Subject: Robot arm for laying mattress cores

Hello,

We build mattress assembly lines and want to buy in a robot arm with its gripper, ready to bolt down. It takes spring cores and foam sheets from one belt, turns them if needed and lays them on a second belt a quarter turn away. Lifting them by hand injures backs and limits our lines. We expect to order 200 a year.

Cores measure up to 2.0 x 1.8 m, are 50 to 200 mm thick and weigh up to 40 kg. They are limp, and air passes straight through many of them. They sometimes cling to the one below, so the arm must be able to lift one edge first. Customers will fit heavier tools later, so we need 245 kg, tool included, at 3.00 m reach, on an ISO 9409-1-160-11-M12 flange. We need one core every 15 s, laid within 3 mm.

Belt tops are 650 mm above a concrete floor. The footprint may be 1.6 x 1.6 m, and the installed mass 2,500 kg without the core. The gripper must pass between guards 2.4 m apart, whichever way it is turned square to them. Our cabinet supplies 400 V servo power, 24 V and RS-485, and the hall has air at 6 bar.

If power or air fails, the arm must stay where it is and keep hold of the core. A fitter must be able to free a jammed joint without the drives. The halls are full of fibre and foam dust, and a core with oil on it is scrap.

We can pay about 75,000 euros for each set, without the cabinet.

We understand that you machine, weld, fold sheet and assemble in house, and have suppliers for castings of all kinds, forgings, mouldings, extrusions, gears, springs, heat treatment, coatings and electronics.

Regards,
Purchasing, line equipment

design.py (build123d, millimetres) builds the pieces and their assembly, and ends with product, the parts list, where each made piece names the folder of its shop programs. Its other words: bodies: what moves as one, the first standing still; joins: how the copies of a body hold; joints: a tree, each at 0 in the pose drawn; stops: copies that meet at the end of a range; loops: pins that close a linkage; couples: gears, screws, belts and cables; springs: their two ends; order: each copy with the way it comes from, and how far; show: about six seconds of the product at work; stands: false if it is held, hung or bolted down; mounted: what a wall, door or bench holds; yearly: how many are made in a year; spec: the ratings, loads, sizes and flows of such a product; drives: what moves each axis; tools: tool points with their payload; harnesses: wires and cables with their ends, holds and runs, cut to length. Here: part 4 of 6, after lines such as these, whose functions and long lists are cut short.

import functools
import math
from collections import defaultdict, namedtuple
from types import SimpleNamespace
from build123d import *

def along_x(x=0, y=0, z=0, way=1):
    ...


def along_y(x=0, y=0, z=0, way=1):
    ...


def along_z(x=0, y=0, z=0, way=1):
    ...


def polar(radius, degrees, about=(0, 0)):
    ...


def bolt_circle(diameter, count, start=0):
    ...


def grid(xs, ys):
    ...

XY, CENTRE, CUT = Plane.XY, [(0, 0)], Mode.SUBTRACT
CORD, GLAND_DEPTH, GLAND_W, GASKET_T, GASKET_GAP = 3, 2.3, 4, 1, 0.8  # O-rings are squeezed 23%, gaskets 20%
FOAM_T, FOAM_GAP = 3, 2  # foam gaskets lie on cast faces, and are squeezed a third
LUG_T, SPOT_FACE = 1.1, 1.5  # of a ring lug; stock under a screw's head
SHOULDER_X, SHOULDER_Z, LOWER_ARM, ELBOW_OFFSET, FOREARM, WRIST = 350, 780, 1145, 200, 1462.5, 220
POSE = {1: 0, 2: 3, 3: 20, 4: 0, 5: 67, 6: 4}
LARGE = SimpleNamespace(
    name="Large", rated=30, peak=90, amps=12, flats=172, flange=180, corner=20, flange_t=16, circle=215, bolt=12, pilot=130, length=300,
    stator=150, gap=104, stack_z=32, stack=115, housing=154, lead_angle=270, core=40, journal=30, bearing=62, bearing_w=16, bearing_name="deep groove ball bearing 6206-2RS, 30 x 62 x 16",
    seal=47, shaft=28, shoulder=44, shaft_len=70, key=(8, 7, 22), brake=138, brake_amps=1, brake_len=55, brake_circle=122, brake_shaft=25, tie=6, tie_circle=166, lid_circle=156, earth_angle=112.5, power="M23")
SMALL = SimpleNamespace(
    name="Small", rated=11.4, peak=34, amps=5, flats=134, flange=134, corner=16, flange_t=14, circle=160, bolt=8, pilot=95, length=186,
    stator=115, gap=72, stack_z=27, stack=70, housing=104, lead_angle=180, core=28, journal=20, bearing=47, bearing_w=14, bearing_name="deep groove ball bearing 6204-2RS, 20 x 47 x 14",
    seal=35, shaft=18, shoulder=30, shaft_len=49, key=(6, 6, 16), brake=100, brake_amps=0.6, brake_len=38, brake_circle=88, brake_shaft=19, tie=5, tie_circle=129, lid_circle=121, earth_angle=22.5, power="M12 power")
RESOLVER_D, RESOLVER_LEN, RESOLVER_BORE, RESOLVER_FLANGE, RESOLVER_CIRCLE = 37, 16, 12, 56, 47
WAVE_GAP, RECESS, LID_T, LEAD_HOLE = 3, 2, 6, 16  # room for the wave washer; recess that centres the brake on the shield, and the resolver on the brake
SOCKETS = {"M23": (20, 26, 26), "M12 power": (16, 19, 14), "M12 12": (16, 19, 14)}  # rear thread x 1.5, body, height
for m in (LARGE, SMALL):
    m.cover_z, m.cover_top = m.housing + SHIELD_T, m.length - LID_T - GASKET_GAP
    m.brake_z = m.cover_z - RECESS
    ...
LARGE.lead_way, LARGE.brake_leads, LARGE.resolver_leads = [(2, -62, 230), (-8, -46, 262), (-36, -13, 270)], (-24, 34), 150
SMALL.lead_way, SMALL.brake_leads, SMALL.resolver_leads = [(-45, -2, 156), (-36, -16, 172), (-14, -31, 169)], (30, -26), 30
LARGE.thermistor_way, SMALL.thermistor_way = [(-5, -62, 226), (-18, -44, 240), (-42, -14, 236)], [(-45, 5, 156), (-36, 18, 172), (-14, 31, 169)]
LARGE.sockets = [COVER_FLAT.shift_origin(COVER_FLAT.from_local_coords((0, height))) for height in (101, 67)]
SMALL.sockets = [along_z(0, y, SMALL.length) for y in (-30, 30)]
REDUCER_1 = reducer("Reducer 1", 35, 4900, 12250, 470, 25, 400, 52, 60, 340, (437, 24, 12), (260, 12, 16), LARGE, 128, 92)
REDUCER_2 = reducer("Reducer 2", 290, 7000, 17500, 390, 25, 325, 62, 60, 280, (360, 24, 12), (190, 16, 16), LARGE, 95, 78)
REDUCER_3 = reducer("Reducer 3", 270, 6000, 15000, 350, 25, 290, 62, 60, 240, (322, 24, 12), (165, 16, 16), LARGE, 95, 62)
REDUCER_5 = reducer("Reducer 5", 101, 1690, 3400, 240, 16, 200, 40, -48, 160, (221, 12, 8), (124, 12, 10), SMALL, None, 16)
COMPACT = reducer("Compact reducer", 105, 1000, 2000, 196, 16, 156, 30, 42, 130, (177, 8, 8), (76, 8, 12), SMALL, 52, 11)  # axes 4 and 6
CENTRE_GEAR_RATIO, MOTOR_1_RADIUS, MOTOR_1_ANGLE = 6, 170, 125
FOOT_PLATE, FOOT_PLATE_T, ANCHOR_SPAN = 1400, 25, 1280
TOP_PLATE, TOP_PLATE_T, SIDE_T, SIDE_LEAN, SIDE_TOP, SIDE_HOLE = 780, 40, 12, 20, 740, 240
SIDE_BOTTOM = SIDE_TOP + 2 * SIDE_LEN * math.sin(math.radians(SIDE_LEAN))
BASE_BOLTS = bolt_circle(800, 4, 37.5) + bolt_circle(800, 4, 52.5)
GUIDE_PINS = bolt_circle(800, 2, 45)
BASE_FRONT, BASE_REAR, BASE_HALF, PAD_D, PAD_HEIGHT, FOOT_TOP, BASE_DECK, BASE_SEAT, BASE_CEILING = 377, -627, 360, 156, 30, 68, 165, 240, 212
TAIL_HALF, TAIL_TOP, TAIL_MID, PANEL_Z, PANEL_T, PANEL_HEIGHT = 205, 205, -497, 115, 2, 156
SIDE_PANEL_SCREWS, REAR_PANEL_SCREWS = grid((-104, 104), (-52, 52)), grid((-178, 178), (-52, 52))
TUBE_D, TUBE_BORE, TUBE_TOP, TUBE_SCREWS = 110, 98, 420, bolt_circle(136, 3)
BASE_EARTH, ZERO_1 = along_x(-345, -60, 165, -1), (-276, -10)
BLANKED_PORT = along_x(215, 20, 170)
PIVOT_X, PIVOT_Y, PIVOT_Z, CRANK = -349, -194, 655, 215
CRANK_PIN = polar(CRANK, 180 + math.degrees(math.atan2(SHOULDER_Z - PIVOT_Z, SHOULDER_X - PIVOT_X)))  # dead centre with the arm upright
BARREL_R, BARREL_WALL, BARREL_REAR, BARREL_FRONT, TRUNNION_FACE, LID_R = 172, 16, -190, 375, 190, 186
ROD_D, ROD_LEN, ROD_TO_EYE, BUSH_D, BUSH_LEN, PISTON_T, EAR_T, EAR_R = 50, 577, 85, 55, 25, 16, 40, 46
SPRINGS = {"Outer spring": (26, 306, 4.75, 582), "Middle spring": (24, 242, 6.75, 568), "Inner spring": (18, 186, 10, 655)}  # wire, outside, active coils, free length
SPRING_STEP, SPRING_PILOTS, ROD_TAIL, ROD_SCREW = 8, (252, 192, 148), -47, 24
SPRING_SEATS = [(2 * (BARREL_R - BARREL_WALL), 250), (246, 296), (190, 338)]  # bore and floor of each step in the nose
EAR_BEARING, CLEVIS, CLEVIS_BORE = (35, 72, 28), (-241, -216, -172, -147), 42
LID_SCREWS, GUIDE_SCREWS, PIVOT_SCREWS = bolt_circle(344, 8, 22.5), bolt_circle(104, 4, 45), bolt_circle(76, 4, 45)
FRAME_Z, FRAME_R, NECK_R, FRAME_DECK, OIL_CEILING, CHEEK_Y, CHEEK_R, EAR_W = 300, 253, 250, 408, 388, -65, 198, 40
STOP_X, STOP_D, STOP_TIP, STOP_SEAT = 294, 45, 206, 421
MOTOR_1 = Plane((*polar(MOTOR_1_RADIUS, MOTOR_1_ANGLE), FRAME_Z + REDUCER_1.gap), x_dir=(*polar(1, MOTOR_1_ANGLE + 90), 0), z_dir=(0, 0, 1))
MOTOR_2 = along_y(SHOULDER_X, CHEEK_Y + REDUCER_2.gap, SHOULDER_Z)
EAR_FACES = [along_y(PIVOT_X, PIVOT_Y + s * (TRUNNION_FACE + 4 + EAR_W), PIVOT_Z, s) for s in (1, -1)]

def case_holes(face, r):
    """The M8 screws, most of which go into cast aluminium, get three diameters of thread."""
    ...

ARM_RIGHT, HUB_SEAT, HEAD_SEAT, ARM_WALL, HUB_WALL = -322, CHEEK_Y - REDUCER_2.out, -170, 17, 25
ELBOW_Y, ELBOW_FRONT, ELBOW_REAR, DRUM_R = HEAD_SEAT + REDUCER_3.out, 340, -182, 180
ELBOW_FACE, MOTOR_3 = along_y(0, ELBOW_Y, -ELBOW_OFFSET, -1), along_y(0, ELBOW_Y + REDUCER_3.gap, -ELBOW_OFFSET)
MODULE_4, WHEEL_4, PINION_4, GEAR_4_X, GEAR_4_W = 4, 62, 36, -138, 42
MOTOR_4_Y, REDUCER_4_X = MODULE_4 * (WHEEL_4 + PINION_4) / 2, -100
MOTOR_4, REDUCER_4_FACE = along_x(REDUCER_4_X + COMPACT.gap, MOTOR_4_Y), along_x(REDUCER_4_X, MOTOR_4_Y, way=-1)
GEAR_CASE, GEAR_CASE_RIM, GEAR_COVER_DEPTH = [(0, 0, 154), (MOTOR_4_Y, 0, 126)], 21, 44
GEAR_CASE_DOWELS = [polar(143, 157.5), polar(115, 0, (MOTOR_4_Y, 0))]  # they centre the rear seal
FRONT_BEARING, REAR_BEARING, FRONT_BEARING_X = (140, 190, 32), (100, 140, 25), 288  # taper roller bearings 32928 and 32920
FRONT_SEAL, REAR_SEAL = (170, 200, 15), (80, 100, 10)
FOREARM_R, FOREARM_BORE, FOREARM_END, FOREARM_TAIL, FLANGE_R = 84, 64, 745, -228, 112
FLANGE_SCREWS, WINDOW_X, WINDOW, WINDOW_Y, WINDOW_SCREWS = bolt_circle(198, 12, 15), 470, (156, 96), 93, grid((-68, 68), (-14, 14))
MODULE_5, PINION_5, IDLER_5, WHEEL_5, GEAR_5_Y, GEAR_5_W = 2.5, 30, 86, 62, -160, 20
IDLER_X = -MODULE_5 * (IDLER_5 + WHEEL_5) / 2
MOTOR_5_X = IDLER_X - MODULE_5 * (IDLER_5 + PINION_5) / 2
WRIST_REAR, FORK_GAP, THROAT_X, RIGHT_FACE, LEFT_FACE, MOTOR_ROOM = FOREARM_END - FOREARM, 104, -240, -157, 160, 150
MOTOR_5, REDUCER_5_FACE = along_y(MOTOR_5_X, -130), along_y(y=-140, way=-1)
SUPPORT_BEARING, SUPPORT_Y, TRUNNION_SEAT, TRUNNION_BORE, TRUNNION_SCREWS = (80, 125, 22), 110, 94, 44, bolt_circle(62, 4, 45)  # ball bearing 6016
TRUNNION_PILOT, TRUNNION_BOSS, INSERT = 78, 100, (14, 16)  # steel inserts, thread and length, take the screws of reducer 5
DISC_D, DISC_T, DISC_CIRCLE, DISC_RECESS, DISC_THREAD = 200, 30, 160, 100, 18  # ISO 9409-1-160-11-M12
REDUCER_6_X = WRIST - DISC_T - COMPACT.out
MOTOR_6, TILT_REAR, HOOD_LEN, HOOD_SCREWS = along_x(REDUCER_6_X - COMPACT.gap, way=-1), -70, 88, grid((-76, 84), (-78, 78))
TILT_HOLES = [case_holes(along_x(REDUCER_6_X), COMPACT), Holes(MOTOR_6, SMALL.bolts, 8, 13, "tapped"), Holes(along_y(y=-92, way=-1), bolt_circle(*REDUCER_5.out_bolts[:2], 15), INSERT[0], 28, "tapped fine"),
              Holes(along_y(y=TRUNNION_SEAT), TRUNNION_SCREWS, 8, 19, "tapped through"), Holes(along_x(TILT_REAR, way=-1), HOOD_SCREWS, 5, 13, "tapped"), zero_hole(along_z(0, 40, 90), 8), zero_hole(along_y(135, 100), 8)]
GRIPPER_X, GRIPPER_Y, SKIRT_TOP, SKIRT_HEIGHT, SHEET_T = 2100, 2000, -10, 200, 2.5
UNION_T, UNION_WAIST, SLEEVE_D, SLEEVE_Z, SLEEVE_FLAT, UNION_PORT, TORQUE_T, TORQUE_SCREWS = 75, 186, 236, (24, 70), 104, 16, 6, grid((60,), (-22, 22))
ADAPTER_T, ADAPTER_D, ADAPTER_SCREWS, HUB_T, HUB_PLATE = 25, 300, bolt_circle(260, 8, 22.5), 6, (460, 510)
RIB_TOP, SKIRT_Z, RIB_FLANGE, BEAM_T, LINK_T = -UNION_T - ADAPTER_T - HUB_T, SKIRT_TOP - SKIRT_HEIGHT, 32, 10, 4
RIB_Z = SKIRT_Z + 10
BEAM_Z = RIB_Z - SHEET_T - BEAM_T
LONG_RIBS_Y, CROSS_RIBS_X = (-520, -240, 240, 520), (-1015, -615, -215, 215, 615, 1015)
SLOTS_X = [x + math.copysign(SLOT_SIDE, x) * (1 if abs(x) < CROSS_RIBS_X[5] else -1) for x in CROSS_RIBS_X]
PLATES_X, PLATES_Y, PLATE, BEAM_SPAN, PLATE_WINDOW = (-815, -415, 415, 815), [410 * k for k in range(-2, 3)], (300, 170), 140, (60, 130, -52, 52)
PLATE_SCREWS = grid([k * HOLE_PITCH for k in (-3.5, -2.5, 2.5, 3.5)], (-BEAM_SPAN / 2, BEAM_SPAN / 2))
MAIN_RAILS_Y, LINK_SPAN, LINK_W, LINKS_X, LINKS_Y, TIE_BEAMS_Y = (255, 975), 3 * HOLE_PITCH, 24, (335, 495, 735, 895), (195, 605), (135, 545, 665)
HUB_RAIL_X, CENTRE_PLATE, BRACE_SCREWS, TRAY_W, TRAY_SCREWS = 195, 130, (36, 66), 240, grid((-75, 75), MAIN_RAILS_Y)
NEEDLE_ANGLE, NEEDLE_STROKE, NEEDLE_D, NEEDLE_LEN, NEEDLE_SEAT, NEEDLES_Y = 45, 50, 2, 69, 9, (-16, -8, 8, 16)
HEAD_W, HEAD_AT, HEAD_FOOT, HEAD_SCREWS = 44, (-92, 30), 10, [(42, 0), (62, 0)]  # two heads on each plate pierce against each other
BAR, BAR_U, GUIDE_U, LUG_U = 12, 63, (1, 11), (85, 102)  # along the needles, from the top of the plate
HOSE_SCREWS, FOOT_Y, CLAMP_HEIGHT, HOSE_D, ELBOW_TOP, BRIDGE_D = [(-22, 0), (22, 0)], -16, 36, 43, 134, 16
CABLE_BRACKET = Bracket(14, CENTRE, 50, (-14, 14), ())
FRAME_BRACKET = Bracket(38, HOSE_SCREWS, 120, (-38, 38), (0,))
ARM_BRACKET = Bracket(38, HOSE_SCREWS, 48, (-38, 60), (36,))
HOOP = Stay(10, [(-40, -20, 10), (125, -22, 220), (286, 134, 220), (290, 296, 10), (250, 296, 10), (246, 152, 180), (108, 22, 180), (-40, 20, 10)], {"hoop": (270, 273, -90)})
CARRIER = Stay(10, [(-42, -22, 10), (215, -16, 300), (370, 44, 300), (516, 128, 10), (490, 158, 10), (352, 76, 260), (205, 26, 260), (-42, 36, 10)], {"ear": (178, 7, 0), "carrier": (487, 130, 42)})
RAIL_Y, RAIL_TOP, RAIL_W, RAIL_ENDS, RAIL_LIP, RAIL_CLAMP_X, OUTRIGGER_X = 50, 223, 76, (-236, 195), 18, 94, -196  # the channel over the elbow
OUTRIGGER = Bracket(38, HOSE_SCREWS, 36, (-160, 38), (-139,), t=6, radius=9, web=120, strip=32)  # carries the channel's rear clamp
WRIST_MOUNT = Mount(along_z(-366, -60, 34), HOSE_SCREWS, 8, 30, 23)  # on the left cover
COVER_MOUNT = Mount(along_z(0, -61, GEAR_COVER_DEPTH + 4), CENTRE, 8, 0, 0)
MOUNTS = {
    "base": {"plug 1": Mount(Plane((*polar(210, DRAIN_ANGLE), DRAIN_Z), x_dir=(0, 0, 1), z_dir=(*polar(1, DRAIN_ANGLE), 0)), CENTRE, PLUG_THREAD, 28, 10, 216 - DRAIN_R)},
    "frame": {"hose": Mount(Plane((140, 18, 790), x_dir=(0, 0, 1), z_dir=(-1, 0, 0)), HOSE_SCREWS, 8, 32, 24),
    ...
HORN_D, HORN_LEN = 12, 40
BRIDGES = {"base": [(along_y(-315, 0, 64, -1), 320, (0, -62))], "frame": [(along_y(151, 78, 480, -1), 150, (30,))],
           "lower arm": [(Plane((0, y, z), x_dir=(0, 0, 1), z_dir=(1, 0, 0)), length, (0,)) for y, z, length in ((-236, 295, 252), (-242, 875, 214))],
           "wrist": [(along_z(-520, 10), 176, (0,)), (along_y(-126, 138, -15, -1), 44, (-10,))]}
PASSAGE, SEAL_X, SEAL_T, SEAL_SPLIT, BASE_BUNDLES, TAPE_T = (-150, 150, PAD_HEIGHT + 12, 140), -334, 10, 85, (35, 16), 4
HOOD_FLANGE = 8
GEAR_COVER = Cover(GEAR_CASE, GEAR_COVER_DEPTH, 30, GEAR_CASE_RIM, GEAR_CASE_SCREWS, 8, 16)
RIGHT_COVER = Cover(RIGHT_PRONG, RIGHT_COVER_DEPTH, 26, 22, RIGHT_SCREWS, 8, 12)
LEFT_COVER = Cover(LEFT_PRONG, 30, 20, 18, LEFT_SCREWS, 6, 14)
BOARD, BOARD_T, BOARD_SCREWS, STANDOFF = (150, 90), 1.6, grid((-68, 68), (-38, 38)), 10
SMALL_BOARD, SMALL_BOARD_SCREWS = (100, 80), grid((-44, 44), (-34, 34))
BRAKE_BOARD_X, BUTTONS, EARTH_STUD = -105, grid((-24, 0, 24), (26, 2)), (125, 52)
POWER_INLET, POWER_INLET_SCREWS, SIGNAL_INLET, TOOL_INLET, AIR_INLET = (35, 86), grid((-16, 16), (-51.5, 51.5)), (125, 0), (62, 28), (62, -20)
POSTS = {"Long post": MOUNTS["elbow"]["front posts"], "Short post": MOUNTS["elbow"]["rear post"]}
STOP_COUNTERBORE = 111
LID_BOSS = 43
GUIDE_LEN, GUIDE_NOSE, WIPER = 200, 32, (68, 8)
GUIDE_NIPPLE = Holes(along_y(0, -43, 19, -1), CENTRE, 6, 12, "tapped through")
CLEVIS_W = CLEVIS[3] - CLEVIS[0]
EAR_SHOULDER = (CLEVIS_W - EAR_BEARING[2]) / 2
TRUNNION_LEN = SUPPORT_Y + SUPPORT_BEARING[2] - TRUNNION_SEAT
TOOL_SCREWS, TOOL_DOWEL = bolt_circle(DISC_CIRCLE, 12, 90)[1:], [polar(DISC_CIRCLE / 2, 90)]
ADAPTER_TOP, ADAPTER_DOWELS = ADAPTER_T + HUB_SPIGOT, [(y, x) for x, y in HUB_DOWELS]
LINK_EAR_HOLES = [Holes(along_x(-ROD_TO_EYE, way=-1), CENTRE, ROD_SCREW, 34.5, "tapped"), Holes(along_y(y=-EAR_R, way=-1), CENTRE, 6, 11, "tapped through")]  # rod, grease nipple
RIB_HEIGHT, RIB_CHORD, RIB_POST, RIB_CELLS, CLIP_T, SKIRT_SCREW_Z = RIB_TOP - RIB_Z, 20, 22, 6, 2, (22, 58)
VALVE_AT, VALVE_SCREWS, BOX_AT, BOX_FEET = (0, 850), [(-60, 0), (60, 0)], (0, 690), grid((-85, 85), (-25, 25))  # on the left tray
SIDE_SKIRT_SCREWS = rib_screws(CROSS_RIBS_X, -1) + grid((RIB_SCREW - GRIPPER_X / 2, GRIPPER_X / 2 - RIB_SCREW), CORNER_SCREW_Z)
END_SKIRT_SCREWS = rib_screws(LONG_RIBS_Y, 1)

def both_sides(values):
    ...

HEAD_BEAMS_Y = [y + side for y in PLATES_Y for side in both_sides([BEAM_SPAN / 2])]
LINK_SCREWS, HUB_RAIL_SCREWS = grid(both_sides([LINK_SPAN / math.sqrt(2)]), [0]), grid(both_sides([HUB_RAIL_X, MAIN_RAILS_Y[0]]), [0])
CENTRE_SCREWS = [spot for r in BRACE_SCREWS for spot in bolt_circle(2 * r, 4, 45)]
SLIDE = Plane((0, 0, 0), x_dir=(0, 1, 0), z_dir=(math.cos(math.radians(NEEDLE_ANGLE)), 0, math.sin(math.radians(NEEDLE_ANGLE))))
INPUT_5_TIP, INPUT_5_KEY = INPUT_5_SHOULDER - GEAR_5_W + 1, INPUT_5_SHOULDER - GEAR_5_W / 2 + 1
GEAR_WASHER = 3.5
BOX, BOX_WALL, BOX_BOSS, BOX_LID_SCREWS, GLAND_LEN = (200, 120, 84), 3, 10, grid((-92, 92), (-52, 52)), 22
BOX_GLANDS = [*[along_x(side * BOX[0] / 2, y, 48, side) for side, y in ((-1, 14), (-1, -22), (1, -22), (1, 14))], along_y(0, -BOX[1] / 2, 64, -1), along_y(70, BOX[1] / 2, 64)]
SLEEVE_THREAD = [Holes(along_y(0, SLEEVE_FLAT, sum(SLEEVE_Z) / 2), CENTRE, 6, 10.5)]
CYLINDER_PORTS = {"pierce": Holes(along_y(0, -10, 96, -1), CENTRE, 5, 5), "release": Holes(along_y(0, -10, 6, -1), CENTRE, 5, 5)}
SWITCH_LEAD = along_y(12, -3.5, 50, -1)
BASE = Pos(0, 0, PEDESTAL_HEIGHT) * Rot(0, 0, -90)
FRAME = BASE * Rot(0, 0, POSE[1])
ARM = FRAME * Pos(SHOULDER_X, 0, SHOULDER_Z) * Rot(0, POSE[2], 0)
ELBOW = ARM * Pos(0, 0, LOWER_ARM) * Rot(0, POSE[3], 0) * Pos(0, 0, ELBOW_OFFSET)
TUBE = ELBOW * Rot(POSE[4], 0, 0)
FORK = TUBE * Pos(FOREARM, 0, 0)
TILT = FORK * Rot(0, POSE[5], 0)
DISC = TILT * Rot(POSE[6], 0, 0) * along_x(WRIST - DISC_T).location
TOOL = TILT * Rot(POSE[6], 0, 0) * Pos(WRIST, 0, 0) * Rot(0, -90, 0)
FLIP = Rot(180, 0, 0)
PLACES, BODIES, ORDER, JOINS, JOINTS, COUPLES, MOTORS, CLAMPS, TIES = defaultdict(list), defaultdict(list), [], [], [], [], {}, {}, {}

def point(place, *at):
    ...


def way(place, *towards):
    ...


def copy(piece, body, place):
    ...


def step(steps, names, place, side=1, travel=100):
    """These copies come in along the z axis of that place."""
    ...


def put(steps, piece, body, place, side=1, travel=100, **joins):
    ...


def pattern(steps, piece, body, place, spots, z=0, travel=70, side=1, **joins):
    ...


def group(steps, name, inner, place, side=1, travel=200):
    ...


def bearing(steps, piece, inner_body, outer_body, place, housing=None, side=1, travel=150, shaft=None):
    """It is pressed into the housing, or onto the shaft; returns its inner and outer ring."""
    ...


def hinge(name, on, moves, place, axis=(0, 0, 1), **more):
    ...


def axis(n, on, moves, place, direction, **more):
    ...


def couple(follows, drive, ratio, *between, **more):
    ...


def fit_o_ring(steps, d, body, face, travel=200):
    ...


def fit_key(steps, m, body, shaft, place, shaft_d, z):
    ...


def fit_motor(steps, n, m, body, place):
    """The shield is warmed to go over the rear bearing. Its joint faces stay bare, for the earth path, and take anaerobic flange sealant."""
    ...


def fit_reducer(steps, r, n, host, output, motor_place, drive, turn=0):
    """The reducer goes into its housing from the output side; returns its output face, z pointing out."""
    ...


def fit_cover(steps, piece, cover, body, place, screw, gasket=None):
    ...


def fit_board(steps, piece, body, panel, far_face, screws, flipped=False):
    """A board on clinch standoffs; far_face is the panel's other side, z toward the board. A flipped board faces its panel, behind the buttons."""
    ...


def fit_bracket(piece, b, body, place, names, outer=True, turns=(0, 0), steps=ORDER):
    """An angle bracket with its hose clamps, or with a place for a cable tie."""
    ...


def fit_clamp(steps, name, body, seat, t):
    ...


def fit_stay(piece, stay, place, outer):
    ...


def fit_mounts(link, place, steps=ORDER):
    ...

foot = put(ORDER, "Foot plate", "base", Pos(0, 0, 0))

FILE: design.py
sides = [put(ORDER, "Pedestal side", "base", Rot(0, 0, turn) * Pos(0, -SIDE_BOTTOM / 2, FOOT_PLATE_T) * Rot(90 - SIDE_LEAN, 0, 0), weld=foot) for turn in range(0, 360, 90)]
JOINS.extend([sides[k - 1], sides[k], "weld"] for k in range(4))
top = put(ORDER, "Top plate", "base", BASE * Pos(0, 0, -TOP_PLATE_T), weld=sides)
pattern(ORDER, "Guide pin", "base", BASE, GUIDE_PINS, -20, press=top)

# Axis 1: the reducer is screwed under the frame, then to the base from below
turret, seat = [], Pos(0, 0, FRAME_Z)
frame = put(turret, "Frame", "frame", FRAME)
unit = [copy("Reducer 1 case", "frame", FRAME * seat), copy("Reducer 1 carrier", "base", BASE * seat), copy("Reducer 1 centre gear", "centre gear", FRAME * seat),
        copy("Reducer 1 input gear", "rotor 1", FRAME * MOTOR_1.offset(-REDUCER_1.gap).location)]
fit_o_ring(turret, REDUCER_1.body, "frame", FRAME * seat * FLIP)
step(turret, unit[:3], FRAME, -1)
pattern(turret, "Screw M12x45", "frame", FRAME * seat * FLIP, case_holes(XY, REDUCER_1).spots, REDUCER_1.flange_t)
put(turret, "Stop pin", "frame", FRAME * Pos(STOP_X, 0, STOP_TIP), -1, 200)
put(turret, "Screw M12x120", "frame", FRAME * Pos(STOP_X, 0, STOP_TIP + STOP_COUNTERBORE) * FLIP, travel=220)
put(turret, "Base", "base", BASE, -1)  # on flange sealant
ceiling = BASE * along_z(z=BASE_CEILING, way=-1).location
pattern(turret, "Screw M16x50", "base", ceiling, bolt_circle(*REDUCER_1.out_bolts[:2]), travel=280)
fit_o_ring(turret, TUBE_D, "base", ceiling, 240)
put(turret, "Cable tube", "base", BASE * Pos(0, 0, BASE_CEILING), -1, 430)
pattern(turret, "Large washer M6", "base", ceiling, TUBE_SCREWS, 8, 240)
pattern(turret, "Screw M6x16", "base", ceiling, TUBE_SCREWS, 9.6, 240)
put(turret, "Tube seal", "frame", FRAME * Pos(0, 0, FRAME_DECK - 12), press=frame)
group(ORDER, "turret", turret, BASE)
fit_mounts("base", BASE)
put(ORDER, "Blanking plug", "base", BASE * BLANKED_PORT.location, travel=20)
for spot in BASE_BOLTS:
    put(ORDER, "Washer M24", "base", BASE * Pos(*spot, FOOT_TOP))
    put(ORDER, "Base bolt", "base", BASE * Pos(*spot, FOOT_TOP + 4), travel=110)
axis(1, "base", "frame", BASE * seat, (0, 0, 1))
hinge("centre gear", "frame", "centre gear", FRAME * seat * Pos(0, 0, 70))  # it runs on the carrier's neck, and its turns are counted from the frame
couple("centre gear", "axis 1", -REDUCER_1.ratio, unit[2], unit[1], unit=True)
couple("rotor 1", "centre gear", -CENTRE_GEAR_RATIO, unit[3], unit[2], unit=True)
fit_motor(ORDER, 1, LARGE, "frame", FRAME * MOTOR_1.location)

# Axis 2
axis(2, "frame", "lower arm", ARM * Pos(0, CHEEK_Y, 0), (0, 1, 0))
output = fit_reducer(ORDER, REDUCER_2, 2, "frame", "lower arm", FRAME * MOTOR_2.location, "axis 2", POSE[2])
fit_mounts("frame", FRAME)
lower = []
put(lower, "Lower arm", "lower arm", ARM)
fit_mounts("lower arm", ARM, lower)
group(ORDER, "lower arm", lower, output)
pattern(ORDER, "Screw M16x45", "lower arm", output, bolt_circle(*REDUCER_2.out_bolts[:2]), HUB_WALL, 230)
fit_motor(ORDER, 2, LARGE, "frame", FRAME * MOTOR_2.location)

# Axes 3 and 4: the upper arm is built on a bench
axis(3, "lower arm", "elbow", ELBOW * Pos(0, ELBOW_Y, -ELBOW_OFFSET), (0, 1, 0))
axis(4, "elbow", "forearm", ELBOW * Pos(FRONT_BEARING_X, 0, 0), (1, 0, 0))
upper = []
housing = put(upper, "Elbow housing", "elbow", ELBOW)
head = fit_reducer(upper, REDUCER_3, 3, "elbow", "lower arm", ELBOW * MOTOR_3.location, "axis 3", -POSE[3])
output = fit_reducer(upper, COMPACT, 4, "elbow", "pinion 4", ELBOW * MOTOR_4.location, "pinion 4", 180 / PINION_4)
pinion = put(upper, "Axis 4 pinion", "pinion 4", output)
pattern(upper, "Screw M12x40", "pinion 4", output, bolt_circle(*COMPACT.out_bolts[:2]), 24)
hinge("pinion 4", "elbow", "pinion 4", ELBOW * Pos(REDUCER_4_X, MOTOR_4_Y, 0), (1, 0, 0))
cones = [bearing(upper, "Front bearing", "forearm", "elbow", ELBOW * along_x(FRONT_BEARING_X).location, housing)[0],
         bearing(upper, "Rear bearing", "forearm", "elbow", ELBOW * along_x(GEAR_4_X + REAR_BEARING[2], way=-1).location, housing)[0]]
put(upper, "Front seal", "elbow", ELBOW * along_x(ELBOW_FRONT - FRONT_SEAL[2]).location, press=housing)
forearm = put(upper, "Forearm", "forearm", TUBE, travel=600, press=cones)
upper[-1]["from"] = way(TUBE, 1, 0, 0)
hub = TUBE * along_x(GEAR_4_X, way=-1).location
couple("pinion 4", "axis 4", -WHEEL_4 / PINION_4, pinion, put(upper, "Axis 4 wheel", "forearm", hub, glue=forearm))  # retaining compound fills the spline
put(upper, "Lock nut", "forearm", hub * Pos(0, 0, GEAR_4_W))
gear_cover = ELBOW * along_x(ELBOW_REAR - GASKET_GAP, way=-1).location
pattern(upper, "Cover dowel", "elbow", gear_cover, GEAR_CASE_DOWELS, -12 - GASKET_GAP, press=housing)
put(upper, "Rear seal", "elbow", gear_cover * Pos(0, 0, GEAR_COVER_DEPTH - 10), press=fit_cover(upper, "Gear cover", GEAR_COVER, "elbow", gear_cover, "Screw M8x30", "Gear cover gasket"))
group(ORDER, "upper arm", upper, head, -1)
pattern(ORDER, "Screw M16x45", "lower arm", head, bolt_circle(*REDUCER_3.out_bolts[:2]), HUB_WALL, 200)
fit_motor(ORDER, 3, LARGE, "elbow", ELBOW * MOTOR_3.location)
fit_motor(ORDER, 4, SMALL, "elbow", ELBOW * MOTOR_4.location)
fit_mounts("elbow", ELBOW)
fit_bracket("Cable bracket", CABLE_BRACKET, "elbow", gear_cover * COVER_MOUNT.plane.location, "rear tie")

# Wrist
axis(5, "forearm", "tilt", FORK * Pos(0, SUPPORT_Y, 0), (0, 1, 0))
# The hose allows the wrist its whole ranges. The controller's tool zone keeps the gripper itself clear of the forearm and the lower arm.
axis(6, "tilt", "tool", TILT * Pos(REDUCER_6_X, 0, 0), (1, 0, 0))
tilting, wrist, idler = [], [], []
put(tilting, "Tilt body", "tilt", TILT)
pattern(tilting, "Thread insert", "tilt", TILT * TILT_HOLES[2].plane.location, TILT_HOLES[2].spots, -0.5)
fit_reducer(tilting, COMPACT, 6, "tilt", "tool", TILT * MOTOR_6.location, "axis 6", -POSE[6])
disc = put(tilting, "Turning disc", "tool", DISC)
pattern(tilting, "Screw M12x30", "tool", DISC, bolt_circle(*COMPACT.out_bolts[:2]), DISC_T - 18)
fit_motor(tilting, 6, SMALL, "tilt", TILT * MOTOR_6.location)
housing = put(wrist, "Wrist housing", "forearm", FORK)
group(wrist, "axis 6 unit", tilting, FORK * along_x().location, travel=350)
seat = FORK * REDUCER_5_FACE.location * FLIP
unit = [copy("Reducer 5 case", "forearm", seat), copy("Reducer 5 carrier", "tilt", seat * Rot(0, 0, POSE[5])), copy("Reducer 5 input shaft", "input 5", seat)]
fit_o_ring(wrist, REDUCER_5.body, "forearm", seat * FLIP)
step(wrist, unit, seat, -1)  # sealant under its carrier and on the carrier's screws
pattern(wrist, "Screw M8x30", "forearm", seat * FLIP, case_holes(XY, REDUCER_5).spots, REDUCER_5.flange_t - 8)
pattern(wrist, "Screw M10x60", "tilt", seat * Rot(0, 0, POSE[5]) * FLIP, bolt_circle(*REDUCER_5.out_bolts[:2], 15), -2, 90)
support, journal = [], TILT * along_y(y=TRUNNION_SEAT).location
trunnion = put(support, "Wrist trunnion", "tilt", journal)
JOINS.append([bearing(support, "Support bearing", "tilt", "forearm", FORK * along_y(y=SUPPORT_Y).location, side=-1, shaft=trunnion)[1], housing, "press"])
put(support, "Trunnion spacer", "tilt", TILT * along_y(y=TRUNNION_BOSS).location, -1)
group(wrist, "support", support, journal)  # into the warmed prong
pattern(wrist, "Screw M8x60", "tilt", journal, TRUNNION_SCREWS, TRUNNION_LEN + 6, 90)
fit_motor(wrist, 5, SMALL, "forearm", FORK * MOTOR_5.location)
fit_key(wrist, SMALL, "input 5", unit[2], seat, SMALL.shaft, INPUT_5_KEY)
gear_at = lambda x: FORK * along_y(x, GEAR_5_Y, way=-1).location
wheel = put(wrist, "Axis 5 wheel", "input 5", gear_at(0), press=unit[2])
pinion = put(wrist, "Axis 5 pinion", "rotor 5", gear_at(MOTOR_5_X), press=MOTORS[5].shaft)
for x, body in ((0, "input 5"), (MOTOR_5_X, "rotor 5")):
    put(wrist, "Gear washer", body, gear_at(x) * Pos(0, 0, GEAR_5_W))
    put(wrist, "Gear screw", body, gear_at(x) * Pos(0, 0, GEAR_5_W + GEAR_WASHER))
middle = put(idler, "Axis 5 idler", "idler 5", gear_at(IDLER_X) * Rot(0, 0, 180 / IDLER_5))
bearing(idler, "Idler bearing", "forearm", "idler 5", gear_at(IDLER_X) * Pos(0, 0, 2), middle)
put(wrist, "Idler spacer", "forearm", gear_at(IDLER_X) * Pos(0, 0, -3))
group(wrist, "idler", idler, gear_at(IDLER_X))
put(wrist, "Idler axle", "forearm", gear_at(IDLER_X) * Pos(0, 0, -11))
put(wrist, "Screw M10x35", "forearm", gear_at(IDLER_X) * Pos(0, 0, 9))
fit_cover(wrist, "Right wrist cover", RIGHT_COVER, "forearm", FORK * along_y(y=RIGHT_FACE - GASKET_GAP, way=-1).location, "Screw M8x25", "Wrist gasket")
hinge("input 5", "forearm", "input 5", seat)
hinge("idler 5", "forearm", "idler 5", gear_at(IDLER_X) * Pos(0, 0, 9), (0, 0, -1))
couple("input 5", "axis 5", REDUCER_5.ratio, unit[2], unit[1], unit=True)
couple("idler 5", "input 5", -WHEEL_5 / IDLER_5, middle, wheel)
couple("rotor 5", "idler 5", -IDLER_5 / PINION_5, pinion, middle)
group(ORDER, "wrist", wrist, FORK * along_x().location)
for spot in FLANGE_SCREWS:
    put(ORDER, "Screw M12x40", "forearm", TUBE * along_x(FOREARM_END - 22, *spot, -1).location, travel=45)
fit_mounts("tilt", TILT)

# Balancer: built under a press, then pinned to frame and lower arm
crank = (FRAME.inverse() * ARM * Pos(CRANK_PIN[0], PIVOT_Y, CRANK_PIN[1])).position - Vector(PIVOT_X, PIVOT_Y, PIVOT_Z)
BARREL = FRAME * Pos(PIVOT_X, PIVOT_Y, PIVOT_Z) * Rot(0, math.degrees(math.atan2(crank.X, crank.Z)), 0)
PISTON_Z = crank.length - ROD_TO_EYE - ROD_LEN
SPRING_Z = {name: PISTON_Z + k * SPRING_STEP for k, name in enumerate(SPRINGS)}
SPRING_TOP = {name: z for name, (_, z) in zip(SPRINGS, SPRING_SEATS)}
balancer, guide, eye = [], [], []
barrel = put(balancer, "Balancer barrel", "barrel", BARREL)
for side in (1, -1):
    put(balancer, "Flanged bush", "barrel", BARREL * along_y(y=side * TRUNNION_FACE, way=side).location, press=barrel)
    put(balancer, "Pivot seal", "barrel", BARREL * along_y(y=side * TRUNNION_FACE, way=side).location)
nose = BARREL * Pos(0, 0, BARREL_FRONT)
sleeve = put(guide, "Rod guide", "barrel", nose)
put(guide, "Flanged bush", "barrel", nose * Pos(0, 0, 14), press=sleeve)
put(guide, "Flanged bush", "barrel", nose * Pos(0, 0, -GUIDE_LEN) * FLIP, press=sleeve)
put(guide, "Rod wiper", "barrel", nose * Pos(0, 0, GUIDE_NOSE - WIPER[1]), press=sleeve)
put(guide, "Grease nipple", "barrel", nose * GUIDE_NIPPLE.plane.location)
group(balancer, "rod guide", guide, BARREL, travel=230)
pattern(balancer, "Screw M8x25", "barrel", nose, GUIDE_SCREWS, 14)
for name, z in SPRING_Z.items():
    put(balancer, name, "barrel", BARREL * Pos(0, 0, z), -1, 600)
put(balancer, "Piston rod", "rod", BARREL * Pos(0, 0, PISTON_Z), -1, 700)
put(balancer, "Piston", "rod", BARREL * Pos(0, 0, PISTON_Z), -1)
put(balancer, "Piston nut", "rod", BARREL * Pos(0, 0, PISTON_Z - PISTON_T) * FLIP)
put(balancer, "Balancer lid", "barrel", BARREL * Pos(0, 0, BARREL_REAR), -1)
pattern(balancer, "Screw M10x30", "barrel", BARREL * Pos(0, 0, BARREL_REAR) * FLIP, LID_SCREWS, 16)
put(balancer, "Jacking plug", "barrel", BARREL * Pos(0, 0, BARREL_REAR - LID_BOSS) * FLIP)
ear = BARREL * Plane((0, 0, crank.length), x_dir=(0, 0, 1), z_dir=(0, 1, 0)).location
bearing(eye, "Ear bearing", "lower arm", "rod", ear * Pos(0, 0, -EAR_BEARING[2] / 2), put(eye, "Link ear", "rod", ear))
put(eye, "Ear circlip", "rod", ear * Pos(0, 0, EAR_BEARING[2] / 2), snap="Link ear-1")
put(eye, "Grease nipple", "rod", ear * LINK_EAR_HOLES[1].plane.location)
group(balancer, "link ear", eye, BARREL)
group(ORDER, "balancer", balancer, BARREL, -1, 700)
pin = ARM * along_y(CRANK_PIN[0], CLEVIS[0], CRANK_PIN[1]).location
put(ORDER, "Ear pin", "lower arm", pin, -1, 200)
put(ORDER, "Ear spacer", "lower arm", pin * Pos(0, 0, EAR_SHOULDER + EAR_BEARING[2]), travel=36)
put(ORDER, "End washer", "lower arm", pin * Pos(0, 0, CLEVIS_W + 0.5), travel=15)
put(ORDER, "Screw M12x25", "lower arm", pin * Pos(0, 0, CLEVIS_W + 5.5), travel=30)
for face in EAR_FACES:
    put(ORDER, "Pivot pin", "frame", FRAME * face.location)
    pattern(ORDER, "Screw M8x25", "frame", FRAME * face.location, PIVOT_SCREWS, 12)
    put(ORDER, "Grease nipple", "frame", FRAME * face.offset(12).location)
hinge("balancer pivot", "frame", "barrel", BARREL, (0, 1, 0), range=[-20, 18])
JOINTS.append({"name": "balancer stroke", "type": "slide", "on": "barrel", "moves": "rod", "at": point(nose), "axis": way(BARREL), "range": [-1, 230]})

# Connector box
side_panels = [BASE * along_y(TAIL_MID, side * (TAIL_HALF + FOAM_GAP), PANEL_Z, side).location for side in (1, -1)]
INLETS = BASE * along_x(BASE_REAR - FOAM_GAP, 0, PANEL_Z, -1).location
put(ORDER, "Lock washer M6", "base", BASE * BASE_EARTH.location, travel=300)
BASE_EARTH_SCREW = put(ORDER, "Screw M6x12", "base", BASE * BASE_EARTH.offset(0.7 + LUG_T).location, travel=300)
PASSAGE_FACE = BASE * along_x(SEAL_X).location
put(ORDER, "Lower passage seal", "base", PASSAGE_FACE, -1, 40, glue="Base-1")  # in sealant; the upper half follows when the cables are tied
for piece, place in zip(("Side panel gasket", "Side panel gasket", "Rear panel gasket"), (*side_panels, INLETS)):
    put(ORDER, piece, "base", place * Pos(0, 0, -(FOAM_T + FOAM_GAP) / 2))
left, rear = [], []
fit_board(left, "Measurement board", "base", put(left, "Left panel", "base", side_panels[0]), side_panels[0] * Pos(0, 0, PANEL_T) * FLIP, BOARD_SCREWS)
panel = put(rear, "Connector plate", "base", INLETS)
pattern(rear, "Brake button", "base", INLETS * Pos(BRAKE_BOARD_X, 0), BUTTONS, PANEL_T)
pattern(rear, "Button nut", "base", INLETS * Pos(BRAKE_BOARD_X, 0), BUTTONS, -3, side=-1)
fit_board(rear, "Brake board", "base", panel, INLETS * Pos(BRAKE_BOARD_X, 0, PANEL_T) * FLIP, SMALL_BOARD_SCREWS, flipped=True)
put(rear, "Power inlet", "base", INLETS * Pos(0, 0, PANEL_T))
pattern(rear, "Screw M4x8", "base", INLETS * FLIP, POWER_INLET_SCREWS)
pattern(rear, "Signal inlet", "base", INLETS, [SIGNAL_INLET, TOOL_INLET], PANEL_T)
put(rear, "Air inlet", "base", INLETS * Pos(*AIR_INLET, PANEL_T))
pattern(rear, "Inlet nut", "base", INLETS, [SIGNAL_INLET, TOOL_INLET, AIR_INLET], -4, side=-1)
EARTH = INLETS * Pos(*EARTH_STUD) * FLIP
put(rear, "Earth stud", "base", INLETS * Pos(*EARTH_STUD, PANEL_T))
for piece, z in (("Lock washer M6", 0), ("Nut M6", 0.7), ("Nut M6", 5.9 + LUG_T)):  # the earth lead's lug lies between the nuts
    put(rear, piece, "base", EARTH * Pos(0, 0, z))
for name, inner, place, screws in (("left panel", left, side_panels[0], SIDE_PANEL_SCREWS), ("connector plate", rear, INLETS, REAR_PANEL_SCREWS)):
    group(ORDER, name, inner, place)
    pattern(ORDER, "Screw M6x16", "base", place, screws, PANEL_T)

# Gripper: the skeleton is TIG welded in a jig, and all else is screwed to it
gripper, NEEDLES, SWITCHES = [], {}, {}
long_ribs = [copy("Long rib", "tool", TOOL * Rot(0, 0, 180 * (y > 0)) * along_y(0, SHEET_T / 2 - abs(y), RIB_Z, -1).location) for y in LONG_RIBS_Y]
cross_ribs = [copy("Cross rib", "tool", TOOL * Rot(0, 0, math.copysign(90, -x)) * along_y(0, SHEET_T / 2 + abs(x), RIB_Z, -1).location) for x in CROSS_RIBS_X]
step(gripper, long_ribs[:1], TOOL)
step(gripper, cross_ribs, TOOL, 1, 200)
step(gripper, long_ribs[1:], TOOL, -1, 200)
JOINS.extend([a, b, "weld"] for a in cross_ribs for b in long_ribs)
for rib, at, x in zip(cross_ribs, CROSS_RIBS_X, SLOTS_X):
    put(gripper, "Slotted rail", "tool", TOOL * Pos(x, 0, RIB_Z - SHEET_T) * Rot(0, 0, 180 * (x < at)), -1, weld=rib)
put(gripper, "Hub plate", "tool", TOOL * Pos(0, 0, RIB_TOP), weld=long_ribs[1:3] + cross_ribs[2:4])
BEAMS = TOOL * Pos(0, 0, BEAM_Z)
for turn in (0, 180):
    half, ladder = BEAMS * Rot(0, 0, turn), []
    put(ladder, "Tray", "tool", half * Pos(0, 0, BEAM_T))
    pattern(ladder, "Main rail", "tool", half, grid([0], MAIN_RAILS_Y), side=-1)
    pattern(ladder, "Button screw M5x12", "tool", half, TRAY_SCREWS, BEAM_T + SHEET_T)
    group(gripper, f"tray {turn // 180 + 1}", ladder, TOOL, -1)
    pattern(gripper, "Button screw M5x12", "tool", half, grid(SLOTS_X, MAIN_RAILS_Y), BEAM_T + SHEET_T, 30)
    beams = HEAD_BEAMS_Y + both_sides(TIE_BEAMS_Y)
    pattern(gripper, "Needle beam", "tool", half, grid([0], beams), side=-1)
    pattern(gripper, "Button screw M5x12", "tool", half, grid(SLOTS_X[3:], beams), BEAM_T + SHEET_T, 30)


def screw_from_below(steps, place, spots):
    pattern(steps, "Black screw M5x12", "tool", place * FLIP, [(x, -y) for x, y in spots], LINK_T, 30)

def fit_under(piece, place, spots):
    put(gripper, piece, "tool", place * Pos(0, 0, -LINK_T), -1, 30)
    screw_from_below(gripper, place, spots)


cross = []
put(cross, "Centre plate", "tool", BEAMS * Pos(0, 0, -LINK_T))
step(cross, [copy("Hub brace", "tool", BEAMS * Rot(0, 0, turn)) for turn in range(45, 360, 90)], TOOL)
screw_from_below(cross, BEAMS, CENTRE_SCREWS)
hub_rails = [BEAMS * Pos(x, 0) * Rot(0, 0, 90) for x in both_sides([HUB_RAIL_X])]
for place in hub_rails:
    put(cross, "Hub rail", "tool", place * Pos(0, 0, -LINK_T), -1)
    screw_from_below(cross, place, HUB_RAIL_SCREWS[:2])
group(gripper, "hub cross", cross, TOOL, -1)
for place in hub_rails:
    screw_from_below(gripper, place, HUB_RAIL_SCREWS[2:])
for x, y in grid(both_sides(LINKS_X), both_sides(LINKS_Y)):
    fit_under("Diagonal link", BEAMS * Pos(x, y) * Rot(0, 0, math.copysign(45, x * y) * (-1) ** LINKS_X.index(abs(x))), LINK_SCREWS)


def fit_needle_head(steps, key, place):
    """Each row's two air lines end in an elbow, at the last head that they reach."""
    own, comb, air, body = [], [], [], f"needles {len(NEEDLES) + 1}"
    (row, column, turn), slide = key, place * SLIDE.location
    nose = slide * Pos(0, 0, LUG_U[1])
    put(own, "Needle head", "tool", place)
    holder = put(comb, "Needle bar", body, slide * Pos(0, 0, BAR_U))
    pattern(comb, "Needle", body, slide, grid(NEEDLES_Y, [0]), BAR_U + NEEDLE_SEAT - NEEDLE_LEN, 20, -1, press=holder)
    own += [{"group": body, "steps": comb}, {"put": ["@" + body], "path": [way(slide, 0, 0, 9), way(slide, 0, 40, 0)]}]
    cylinder = [copy("Needle cylinder", "tool", nose), copy("Needle cylinder rod", body, nose)]
    step(air, cylinder, slide)
    put(air, "Rod nut", body, slide * Pos(0, 0, BAR_U + BAR), -1, 30)
    group(own, f"cylinder of {body}", air, slide, travel=60)
    ports, fittings = {}, {}
    for stroke, last, facing in (("pierce", len(PLATES_Y) - 1, 180), ("release", 0, 0)):
        ports[stroke] = nose * CYLINDER_PORTS[stroke].plane.location * Rot(0, 0, turn + facing)
        fittings[stroke] = put(own, "Push-in elbow" if (column, turn) == (last, 180) else "Push-in tee", "tool", ports[stroke], travel=20)
    if (turn == 0) == (PLATES_X[row] < 0):  # the cylinder that leans inward has the plate's switch
        SWITCHES[row, column] = put(own, "Cylinder switch", "tool", nose, travel=30, clamp=cylinder[0]), nose * SWITCH_LEAD.location
        own[-1]["from"] = way(nose, 1, 0, 0)
    group(steps, f"head of {body}", own, TOOL, travel=60)
    screw_from_below(steps, place, HEAD_SCREWS)
    JOINTS.append({"name": body, "type": "slide", "on": "tool", "moves": body, "at": point(nose), "axis": way(slide, 0, 0, -1), "range": [0, NEEDLE_STROKE]})
    NEEDLES[key] = SimpleNamespace(joint=body, cylinder=cylinder, fittings=fittings, ports=ports)


for (row, x), (column, y) in grid(list(enumerate(PLATES_X)), list(enumerate(PLATES_Y))):
    sole, place = [], BEAMS * Pos(x, y)
    put(sole, "Head plate", "tool", place * Pos(0, 0, -LINK_T))
    for turn in (0, 180):
        fit_needle_head(sole, (row, column, turn), place * Rot(0, 0, turn) * Pos(*HEAD_AT))
    group(gripper, f"head plate {len(SWITCHES)}", sole, TOOL, -1, 220)
    screw_from_below(gripper, place, PLATE_SCREWS)
VALVES = TOOL * Pos(*VALVE_AT, RIB_Z)
put(gripper, "Valve bank", "tool", VALVES, travel=200)
pattern(gripper, "Button screw M5x10", "tool", VALVES * FLIP, VALVE_SCREWS, SHEET_T)
CONTROL, fitted = TOOL * Pos(*BOX_AT, RIB_Z), []
put(fitted, "Control box", "tool", CONTROL)
GLANDS = [{"by": put(fitted, "Lead gland" if k < len(PLATES_X) else "Cable gland", "tool", seat), "at": point(seat, 0, 0, 8), "along": way(seat)} for k, seat in enumerate(CONTROL * plane.location for plane in BOX_GLANDS)]
put(fitted, "Gripper board", "tool", CONTROL * Pos(0, 0, BOX_BOSS))
pattern(fitted, "Screw M3x8", "tool", CONTROL, BOARD_SCREWS, BOX_BOSS + BOARD_T)
group(gripper, "control box", fitted, CONTROL)
pattern(gripper, "Button screw M5x10", "tool", CONTROL * FLIP, BOX_FEET, SHEET_T)


def fit_clip(rib, x, y, turn=0, z=RIB_Z + RIB_CHORD):
    seat = TOOL * Pos(x, y, z) * Rot(0, 0, turn)
    clip = copy("Edge clip", "tool", seat)
    JOINS.append([clip, rib, "clamp"])
    gripper.append({"put": [clip], "path": [way(seat, 0, 0, 12), way(seat, 0, -34, 0), way(seat, 0, 0, SKIRT_HEIGHT)]})
    return clip, seat


# Clips carry each row's switch leads through the windows of the long ribs, and of the cross ribs on the way to the control box; others hold the supply from the hub
LEAD_CLIPS, LEAD_LANE, SUPPLY_LANE = [], 160, 64
for x, gland in zip(PLATES_X, BOX_GLANDS):
    lane = x - math.copysign(LEAD_LANE, x)
    crossed = sorted([(rib, at) for rib, at in zip(cross_ribs, CROSS_RIBS_X) if 0 < at / lane < 1], key=lambda pair: -abs(pair[1]))
    LEAD_CLIPS.append([fit_clip(rib, lane, y) for rib, y in zip(long_ribs, LONG_RIBS_Y)] + [fit_clip(rib, at, BOX_AT[1] + gland.origin.Y, math.copysign(90, x)) for rib, at in crossed])
SUPPLY_CLIPS = [fit_clip(long_ribs[2], x, LONG_RIBS_Y[2], 180) for x in (SUPPLY_LANE, -SUPPLY_LANE)] + [fit_clip(long_ribs[3], -SUPPLY_LANE, LONG_RIBS_Y[3], 180, RIB_TOP)]
for turn in (90, 270):
    face = TOOL * Rot(0, 0, turn) * along_y(0, GRIPPER_X / 2, SKIRT_Z, -1).location
    put(gripper, "End skirt", "tool", face, -1)
    pattern(gripper, "Button screw M5x12", "tool", face * Rot(0, 180, 0), END_SKIRT_SCREWS)
    pattern(gripper, "Skirt nut", "tool", face, END_SKIRT_SCREWS, 2 * SHEET_T, 10)
for turn in (0, 180):
    face = TOOL * Rot(0, 0, turn) * along_y(0, SHEET_T - GRIPPER_Y / 2, SKIRT_Z, -1).location
    put(gripper, "Side skirt", "tool", face)
    pattern(gripper, "Button screw M5x12", "tool", face, SIDE_SKIRT_SCREWS, SHEET_T)
    pattern(gripper, "Skirt nut", "tool", face * Rot(0, 180, 0), SIDE_SKIRT_SCREWS, SHEET_T, 10)

# Hose brackets; the harness is laid before the last covers close
fit_bracket("Frame hose bracket", FRAME_BRACKET, "frame", FRAME * MOUNTS["frame"]["hose"].plane.location, ["frame"], turns=[-72])
fit_stay("Hose hoop", HOOP, FRAME * MOUNTS["frame"]["hoop"].plane.location, False)
fit_stay("Hose carrier", CARRIER, FRAME * MOUNTS["frame"]["carrier"].plane.location, True)
fit_bracket("Arm hose bracket", ARM_BRACKET, "lower arm", ARM * MOUNTS["lower arm"]["hose"].plane.location, ["arm"])
rail, rail_top = [], ELBOW * Pos(0, RAIL_Y, RAIL_TOP)
put(rail, "Hose rail", "elbow", rail_top * Rot(0, 0, 90) * FLIP)
fit_clamp(rail, "elbow front", "elbow", rail_top * Pos(RAIL_CLAMP_X, 0) * Rot(0, 0, 18), SHEET_T)
fit_bracket("Hose outrigger", OUTRIGGER, "elbow", rail_top * Pos(OUTRIGGER_X, 0), ["elbow rear"], False, [22], rail)
pattern(rail, "Nut M8", "elbow", rail_top * Pos(OUTRIGGER_X, 0) * FLIP, OUTRIGGER.screws, SHEET_T, 30)
for piece, mount in POSTS.items():
    pattern(ORDER, piece, "elbow", ELBOW * mount.plane.location, mount.spots)
group(ORDER, "hose rail", rail, ELBOW)
for screw, mount in zip(("Screw M8x100", "Screw M8x50"), POSTS.values()):
    pattern(ORDER, screw, "elbow", rail_top * Pos(mount.plane.origin.X, 0), mount.spots, travel=120)
hood = TILT * along_x(TILT_REAR - GASKET_GAP, way=-1).location
put(ORDER, "Hood gasket", "tilt", hood * Pos(0, 0, -(GASKET_T + GASKET_GAP) / 2), travel=150)
put(ORDER, "Motor hood", "tilt", hood, travel=150)
pattern(ORDER, "Screw M5x20", "tilt", hood, HOOD_SCREWS, HOOD_FLANGE, 120)
left_cover = FORK * along_y(y=LEFT_FACE + GASKET_GAP).location
fit_cover(ORDER, "Left wrist cover", LEFT_COVER, "forearm", left_cover, "Screw M6x25", "Left wrist gasket")
fit_bracket("Arm hose bracket", ARM_BRACKET, "forearm", left_cover * WRIST_MOUNT.plane.location, ["wrist"])
for side in (1, -1):
    place = TUBE * along_y(WINDOW_X, side * WINDOW_Y, way=side).location
    put(ORDER, "Window cover", "forearm", place)
    pattern(ORDER, "Button screw M5x10", "forearm", place, WINDOW_SCREWS, PANEL_T)
flange, SLEEVE = DISC * Pos(0, 0, DISC_T), TILT * along_x(WRIST).location
pattern(ORDER, "Tool dowel", "tool", flange, TOOL_DOWEL, -15, press=disc)
UNION = [copy("Rotary union rotor", "tool", flange), copy("Rotary union sleeve", "tilt", SLEEVE)]
step(ORDER, UNION, flange)
flange *= Pos(0, 0, UNION_T)
pattern(ORDER, "Tool dowel", "tool", flange, TOOL_DOWEL, -15, press=UNION[0])
adapter = put(ORDER, "Adapter", "tool", flange)
pattern(ORDER, "Screw M12x120", "tool", flange, TOOL_SCREWS, ADAPTER_TOP, 130)
seat = TILT * MOUNTS["tilt"]["torque arm"].plane.location
put(ORDER, "Torque arm", "tilt", seat)
pattern(ORDER, "Screw M8x20", "tilt", seat, TORQUE_SCREWS, TORQUE_T)
put(ORDER, "Screw M6x16", "tilt", SLEEVE * SLEEVE_THREAD[0].plane.offset(TORQUE_T).location)
pattern(ORDER, "Tool dowel", "tool", flange, ADAPTER_DOWELS, ADAPTER_T - 18, press=adapter)
group(ORDER, "gripper", gripper, flange)
pattern(ORDER, "Screw M12x30", "tool", flange, ADAPTER_SCREWS, ADAPTER_T + HUB_T, 40)
put(ORDER, "Control box lid", "tool", CONTROL * Pos(0, 0, BOX[2]))
pattern(ORDER, "Screw M4x16", "tool", CONTROL, BOX_LID_SCREWS, BOX[2] + LID_T)
put(ORDER, "Upper passage seal", "base", PASSAGE_FACE, -1, 22, glue="Base-1")
put(ORDER, "Right panel", "base", side_panels[1])
pattern(ORDER, "Screw M6x16", "base", side_panels[1], SIDE_PANEL_SCREWS, PANEL_T)


# ======== Wiring ========
# The cabinet holds the six servo drives, the contactors, the stop circuit that cuts them, and a fuse for each rail; the rails end at the connector plate:
#   400 V three-phase from each drive, 12 A (motors 1 to 3) or 5 A (4 to 6), three times that for a second: power inlet -> motor cable -> power socket -> stator.
#   Earth: power inlet -> the connector plate's stud, the base's screw, and through each motor cable -> stator and the screw in the motor's cover, whose bare flange earths its link.
#     The motor cables' screens are clamped in their plugs, and joined to the earth cores where the jackets end.
#   24 V, 5 A for the brakes (RELEASE), through both contactors of the stop circuit: power inlet -> brake board -> motor cable -> brake. A broken or earthed wire lets the brakes fall.
#   24 V, 1 A (SERVICE), live only with the cabinet's service key: power inlet -> brake board, where a guarded button frees one brake while it is held.
#   24 V, 0.2 A and RS-485: signal inlet 1 -> measurement board -> resolver cable -> resolver, and the stator's thermistor.
#   24 V, 0.5 A and RS-485: signal inlet 2 -> dress pack -> rotary union -> gripper board -> valve coils (a MOSFET each), pressure switch, and the two-point switch of every head plate.
#   Air, 6 bar: air inlet -> dress pack -> rotary union -> valve bank -> both ends of four rows of ten cylinders. The valves keep their state when 24 V fails, and no spring draws the needles when the air does.
# The boards are conformally coated. Through axes 1 and 5 the cables lie loose, and share the twist over their free length: 170 and 320 of their 360 degrees a metre.
X, Y, Z = (1, 0, 0), (0, 1, 0), (0, 0, 1)
BUS = (("+24V", "brown", 0.5), ("GND", "white", 0.5), ("BUS_A", "blue", 0.05), ("BUS_B", "black", 0.05))
COLOURS, CONDUIT = ("white", "brown", "red", "black", "grey", "blue", "pink", "violet", "clear"), "conduit 36"
VALVE_NETS = ("VALVE1", "VALVE2", "VALVE3", "VALVE4", "V24", "GND", "PRESSURE")


def resolver_nets(n):
    """Four twisted pairs: excitation, sine, cosine, thermistor; and the screen's drain wire."""
    return ["EXC_P", "EXC_N", f"SIN{n}_P", f"SIN{n}_N", f"COS{n}_P", f"COS{n}_N", f"PTC{n}", "GND", "GND"]


def switch_nets(row, column):
    n = len(PLATES_Y) * row + column + 1
    return ["V24", f"DRAWN{n}", "GND", f"PIERCED{n}"]


def motor_cores(n):
    m = MOTORS[n].size
    return [(f"U{n}", "brown", m.amps), (f"V{n}", "black", m.amps), (f"W{n}", "grey", m.amps), ("PE", "green-yellow", 0), (f"BRAKE{n}", "red", m.brake_amps), ("GND", "blue", m.brake_amps)]


def end(on, by, place, at, out=Z, **ways):
    return {"on": on, "by": by, "at": point(place, *at), "out": way(place, *out), **{word: way(place, *towards) for word, towards in ways.items()}}


def pin_ring(on, by, place, d, wires, count=6):
    return {**end(on, by, place, ()), "pins": {str(k): point(place, *polar(d / 2, 360 * k / count), 0) for _, k, *_ in wires}}


def tie(on, place, at, along):
    return {"tie": on, "at": point(place, *at), "along": way(place, *along)}


def bracket_tie(name, bundle_d, along=X):
    return tie(*TIES[name], (0, CABLE_BRACKET.web + CABLE_BRACKET.t + bundle_d / 2, CABLE_BRACKET.height), along)


def horn_tie(on, place, link, bundle_d, bridge=0, horn=0):
    plane, _, horns = BRIDGES[link][bridge]
    return tie(on, place * plane.location, (15 - HORN_LEN, (BRIDGE_D + bundle_d) / 2, horns[horn]), X)


def clip_tie(clip, bundle_d):
    return tie(*clip, (0, -10, CLIP_T + bundle_d / 2), Y)


def led(place, *spots):
    return [point(place, *spot) for spot in spots]


def run(start, stop, *spots, **more):
    return {"via": [start, FREE_LENGTH.get((start, stop), 0), *spots, stop], **more}


def bus_cable(start, stop):
    return {"kind": "4x0.25 screened twisted pair robot cable", "d": 5.2, "from": start, "to": stop, "cores": [[net, str(k), str(k), colour, amps] for k, (net, colour, amps) in enumerate(BUS, 1)]}


def inlet(name, spot, by="solder", depth=10):
    return {**end(name, by, INLETS, (*spot, PANEL_T - depth), (0, 0, -1), row=Y), "pitch": 2.8}


FREE_LENGTH = {
    ("large stator", "socket"): 215, ("large brake", "socket"): 95, ("large resolver", "socket"): 65, ("small stator", "socket"): 150, ("small brake", "socket"): 85, ("small resolver", "socket"): 72,
    ("socket", "large earth"): 85, ("socket", "small earth"): 80, ("large thermistor", "socket"): 190, ("small thermistor", "socket"): 145,
    ("resolvers 12", "base"): 325, ("resolvers 34", "base"): 290, ("resolvers 56", "base"): 250, ("inlet", "casting"): 320,
    ("power", "jackets"): 140, ("power", "brake supply"): 195, ("brakes", "jackets"): 155, ("jackets", "base"): 143, ("inlet", "board"): 105, ("inlet", "stud"): 135,
    ("base", "column"): 1000, ("column", "motor 1"): 500, ("column", "resolver 1"): 575, ("column", "left"): 305, ("left", "motor 2"): 190, ("left", "resolver 2"): 176, ("column", "right"): 240,
    ("right", "arm foot"): 770, ("arm foot", "arm head"): 584, ("arm head", "top"): 900, ("top", "side"): 470, ("side", "motor 3"): 375, ("side", "resolver 3"): 430, ("top", "motor 4"): 550, ("top", "resolver 4"): 520,
    ("top", "rear"): 790, ("rear", "neck"): 1266, ("neck", "motor 5"): 240, ("neck", "resolver 5"): 245, ("neck", "prong"): 435, ("prong", "motor 6"): 405, ("prong", "resolver 6"): 405,
    ("signal", "box"): 285, ("air", "box"): 288, ("box", "frame"): 1030, ("frame", "hoop"): 600, ("hoop", "ear"): 775, ("ear", "carrier"): 345, ("carrier", "arm"): 1115, ("arm", "elbow rear"): 1225,
    ("elbow rear", "elbow front"): 446, ("elbow front", "wrist"): 1750, ("wrist", "union bus"): 685, ("wrist", "union air"): 720,
    ("union", "bus clip"): 290, ("bus clip", "bus gland"): 385, ("bus gland", "board"): 75, ("union", "air clip"): 320, ("air clip", "top clip"): 298, ("top clip", "valves"): 385, ("driver", "valve gland"): 105, ("valve gland", "coils"): 275,
    **{(f"{stroke} {row}", "row"): length for stroke, lengths in (("pierce", (855, 480, 600, 975)), ("release", (865, 495, 495, 865))) for row, length in enumerate(lengths, 1)},
    ("tee", "twin"): 24, ("tee", "next release"): 316, ("tee", "next pierce"): 376, ("tee", "return"): 265,
    **{(f"{half} switch {'ABCD'[k]}", f"rib {k + 1}"): length for half, lengths in (("front", (420, 295, 360, 245)), ("rear", (335, 225, 280, 195))) for k, length in enumerate(lengths)},
    ("front switch E", "outer rib"): 215, ("front switch E", "inner rib"): 235, ("rear switch E", "outer rib"): 270, ("rear switch E", "inner rib"): 300,
    ("rib 1", "rib 2"): 285, ("rib 2", "rib 3"): 486, ("rib 3", "rib 4"): 285, ("rib 4", "outer rib"): 225, ("rib 4", "inner rib"): 185, ("outer rib", "inner rib"): 406, ("inner rib", "gland"): 122, ("gland", "inputs"): 75}
PLUG_EXITS = {2: (FRAME, 0, 0, -1), 3: (ELBOW, 0, 0.8, -0.6), 5: (FORK, -1, 0, 0), 6: (TILT, 0, 1, 0)}  # angled plugs
RESOLVER_PLUGS = ("resolvers 12", "resolvers 34", "resolvers 56")
arm_ends = {"power": inlet("Power inlet-1", (0, 0), "ferrule", 12), "jackets": {"by": "strip", "at": point(BASE, -480, -20, 95), "along": way(BASE, *X)},
            "brake supply": {"board": "Brake board-1", "ref": "J1"}, "brakes": {"board": "Brake board-1", "ref": "J2"},
            **{name: {"board": "Measurement board-1", "ref": f"J{k}", "keyed": "label and branch length"} for k, name in enumerate(RESOLVER_PLUGS, 2)}}
arm_wires = [[net, f"power.{pole}", f"brake supply.{pin}", f"0.75 mm2 {colour}", amps] for net, pole, pin, colour, amps in (("RELEASE", 25, 1, "red", 4.8), ("GND", 28, 5, "blue", 4.8), ("SERVICE", 32, 3, "white", 1))]
arm_cables, HARNESSES = [], []
for n, motor in MOTORS.items():
    m, mm2 = motor.size, 4 if motor.size is LARGE else 0.75
    for name, kind, socket_copy, plane in zip((f"motor {n}", f"resolver {n}"), (m.power, "M12 12"), motor.sockets, m.sockets):
        arm_ends[name] = {**end(socket_copy, kind, motor.place * plane.location, (0, 0, SOCKETS[kind][2])), "keyed": "label", **({"exit": way(*PLUG_EXITS[n])} if n in PLUG_EXITS else {})}
    arm_cables += [{"kind": f"6x{mm2} screened torsion robot cable 600 V, 360 degrees a metre", "d": 12.5 if m is LARGE else 7.6, "from": "jackets", "to": f"motor {n}",
                    "cores": [[net, str(6 * n - 6 + k), str(k), colour + " 0.34 mm2" * (k > 4), amps] for k, (net, colour, amps) in enumerate(motor_cores(n), 1)]},
                   {"kind": "8x0.14 screened twisted pair torsion robot cable with drain wire", "d": 5.4, "from": RESOLVER_PLUGS[(n - 1) // 2], "to": f"resolver {n}",
                    "cores": [[net, str((n - 1) % 2 * 9 + k), str(k), colour, 0.03] for k, (net, colour) in enumerate(zip(resolver_nets(n), COLOURS), 1)]}]
    sources = [f"power.{4 * n - 3 + k}" for k in range(4)] + [f"brakes.{n}", f"brakes.{n + 6}"]
    arm_wires += [[net, source, f"jackets.{6 * n - 5 + k}", f"{mm2} mm2 {colour} 600 V" if k < 4 else f"0.34 mm2 {colour}", amps] for k, (source, (net, colour, amps)) in enumerate(zip(sources, motor_cores(n)))]

    # Inside the motor: the leads are soldered to the backs of the two sockets while the lid is off, and the earth goes on to its screw
    cores = [(net, k, f"{min(mm2, 2.5) if k < 5 else 0.34} mm2 {colour} PTFE 600 V", amps) for k, (net, colour, amps) in enumerate(motor_cores(n), 1)]
    signals = [(net, k, f"AWG28 {colour} PTFE", 0.03) for k, (net, colour) in enumerate(zip(resolver_nets(n), COLOURS), 1)]
    way_up = Rot(0, 0, m.lead_angle - 180)
    for part, on, root, wires, j, spots in (("stator", motor.stator, way_up * Pos(-m.lead_r, -2.5, m.stack_z + m.stack), cores[:4], 0, m.lead_way),
                                            ("thermistor", motor.stator, way_up * Pos(-m.lead_r, 2.5, m.stack_z + m.stack), signals[6:8], 1, m.thermistor_way),
                                            ("brake", motor.brake, Pos(*m.brake_leads, m.resolver_z), cores[4:], 0, []),
                                            ("resolver", motor.resolver, Rot(0, 0, m.resolver_leads) * along_x(RESOLVER_D / 2, 0, m.resolver_z + 10).location, signals[:6], 1, [])):
        source = f"{m.name.lower()} {part}"
        leads = {"name": f"{part.title()} {n} leads", "after": motor.wired, "runs": [run(source, "socket", *led(motor.place, *spots))],
                 "ends": {source: pin_ring(on, "lead", motor.place * root, 5, wires),
                          "socket": {**pin_ring(motor.sockets[j], "solder", motor.place * m.sockets[j].offset(-6).location * FLIP, 8, wires, 6 + 2 * j), "fitted_in_place": True}},
                 "wires": [[net, f"{source}.{k}", f"socket.{k}", size, amps] for net, k, size, amps in wires]}
        if part == "stator":
            lug = f"{m.name.lower()} earth"
            leads["ends"][lug] = end(motor.earth, "ring M4", motor.place * m.earth.location, (0, 0, 0.5), (0, -1, 0), row=Z)
            leads["runs"].append(run("socket", lug))
            leads["wires"].append(["PE", "socket.4", f"{lug}.1", cores[3][2]])
        HARNESSES.append(leads)
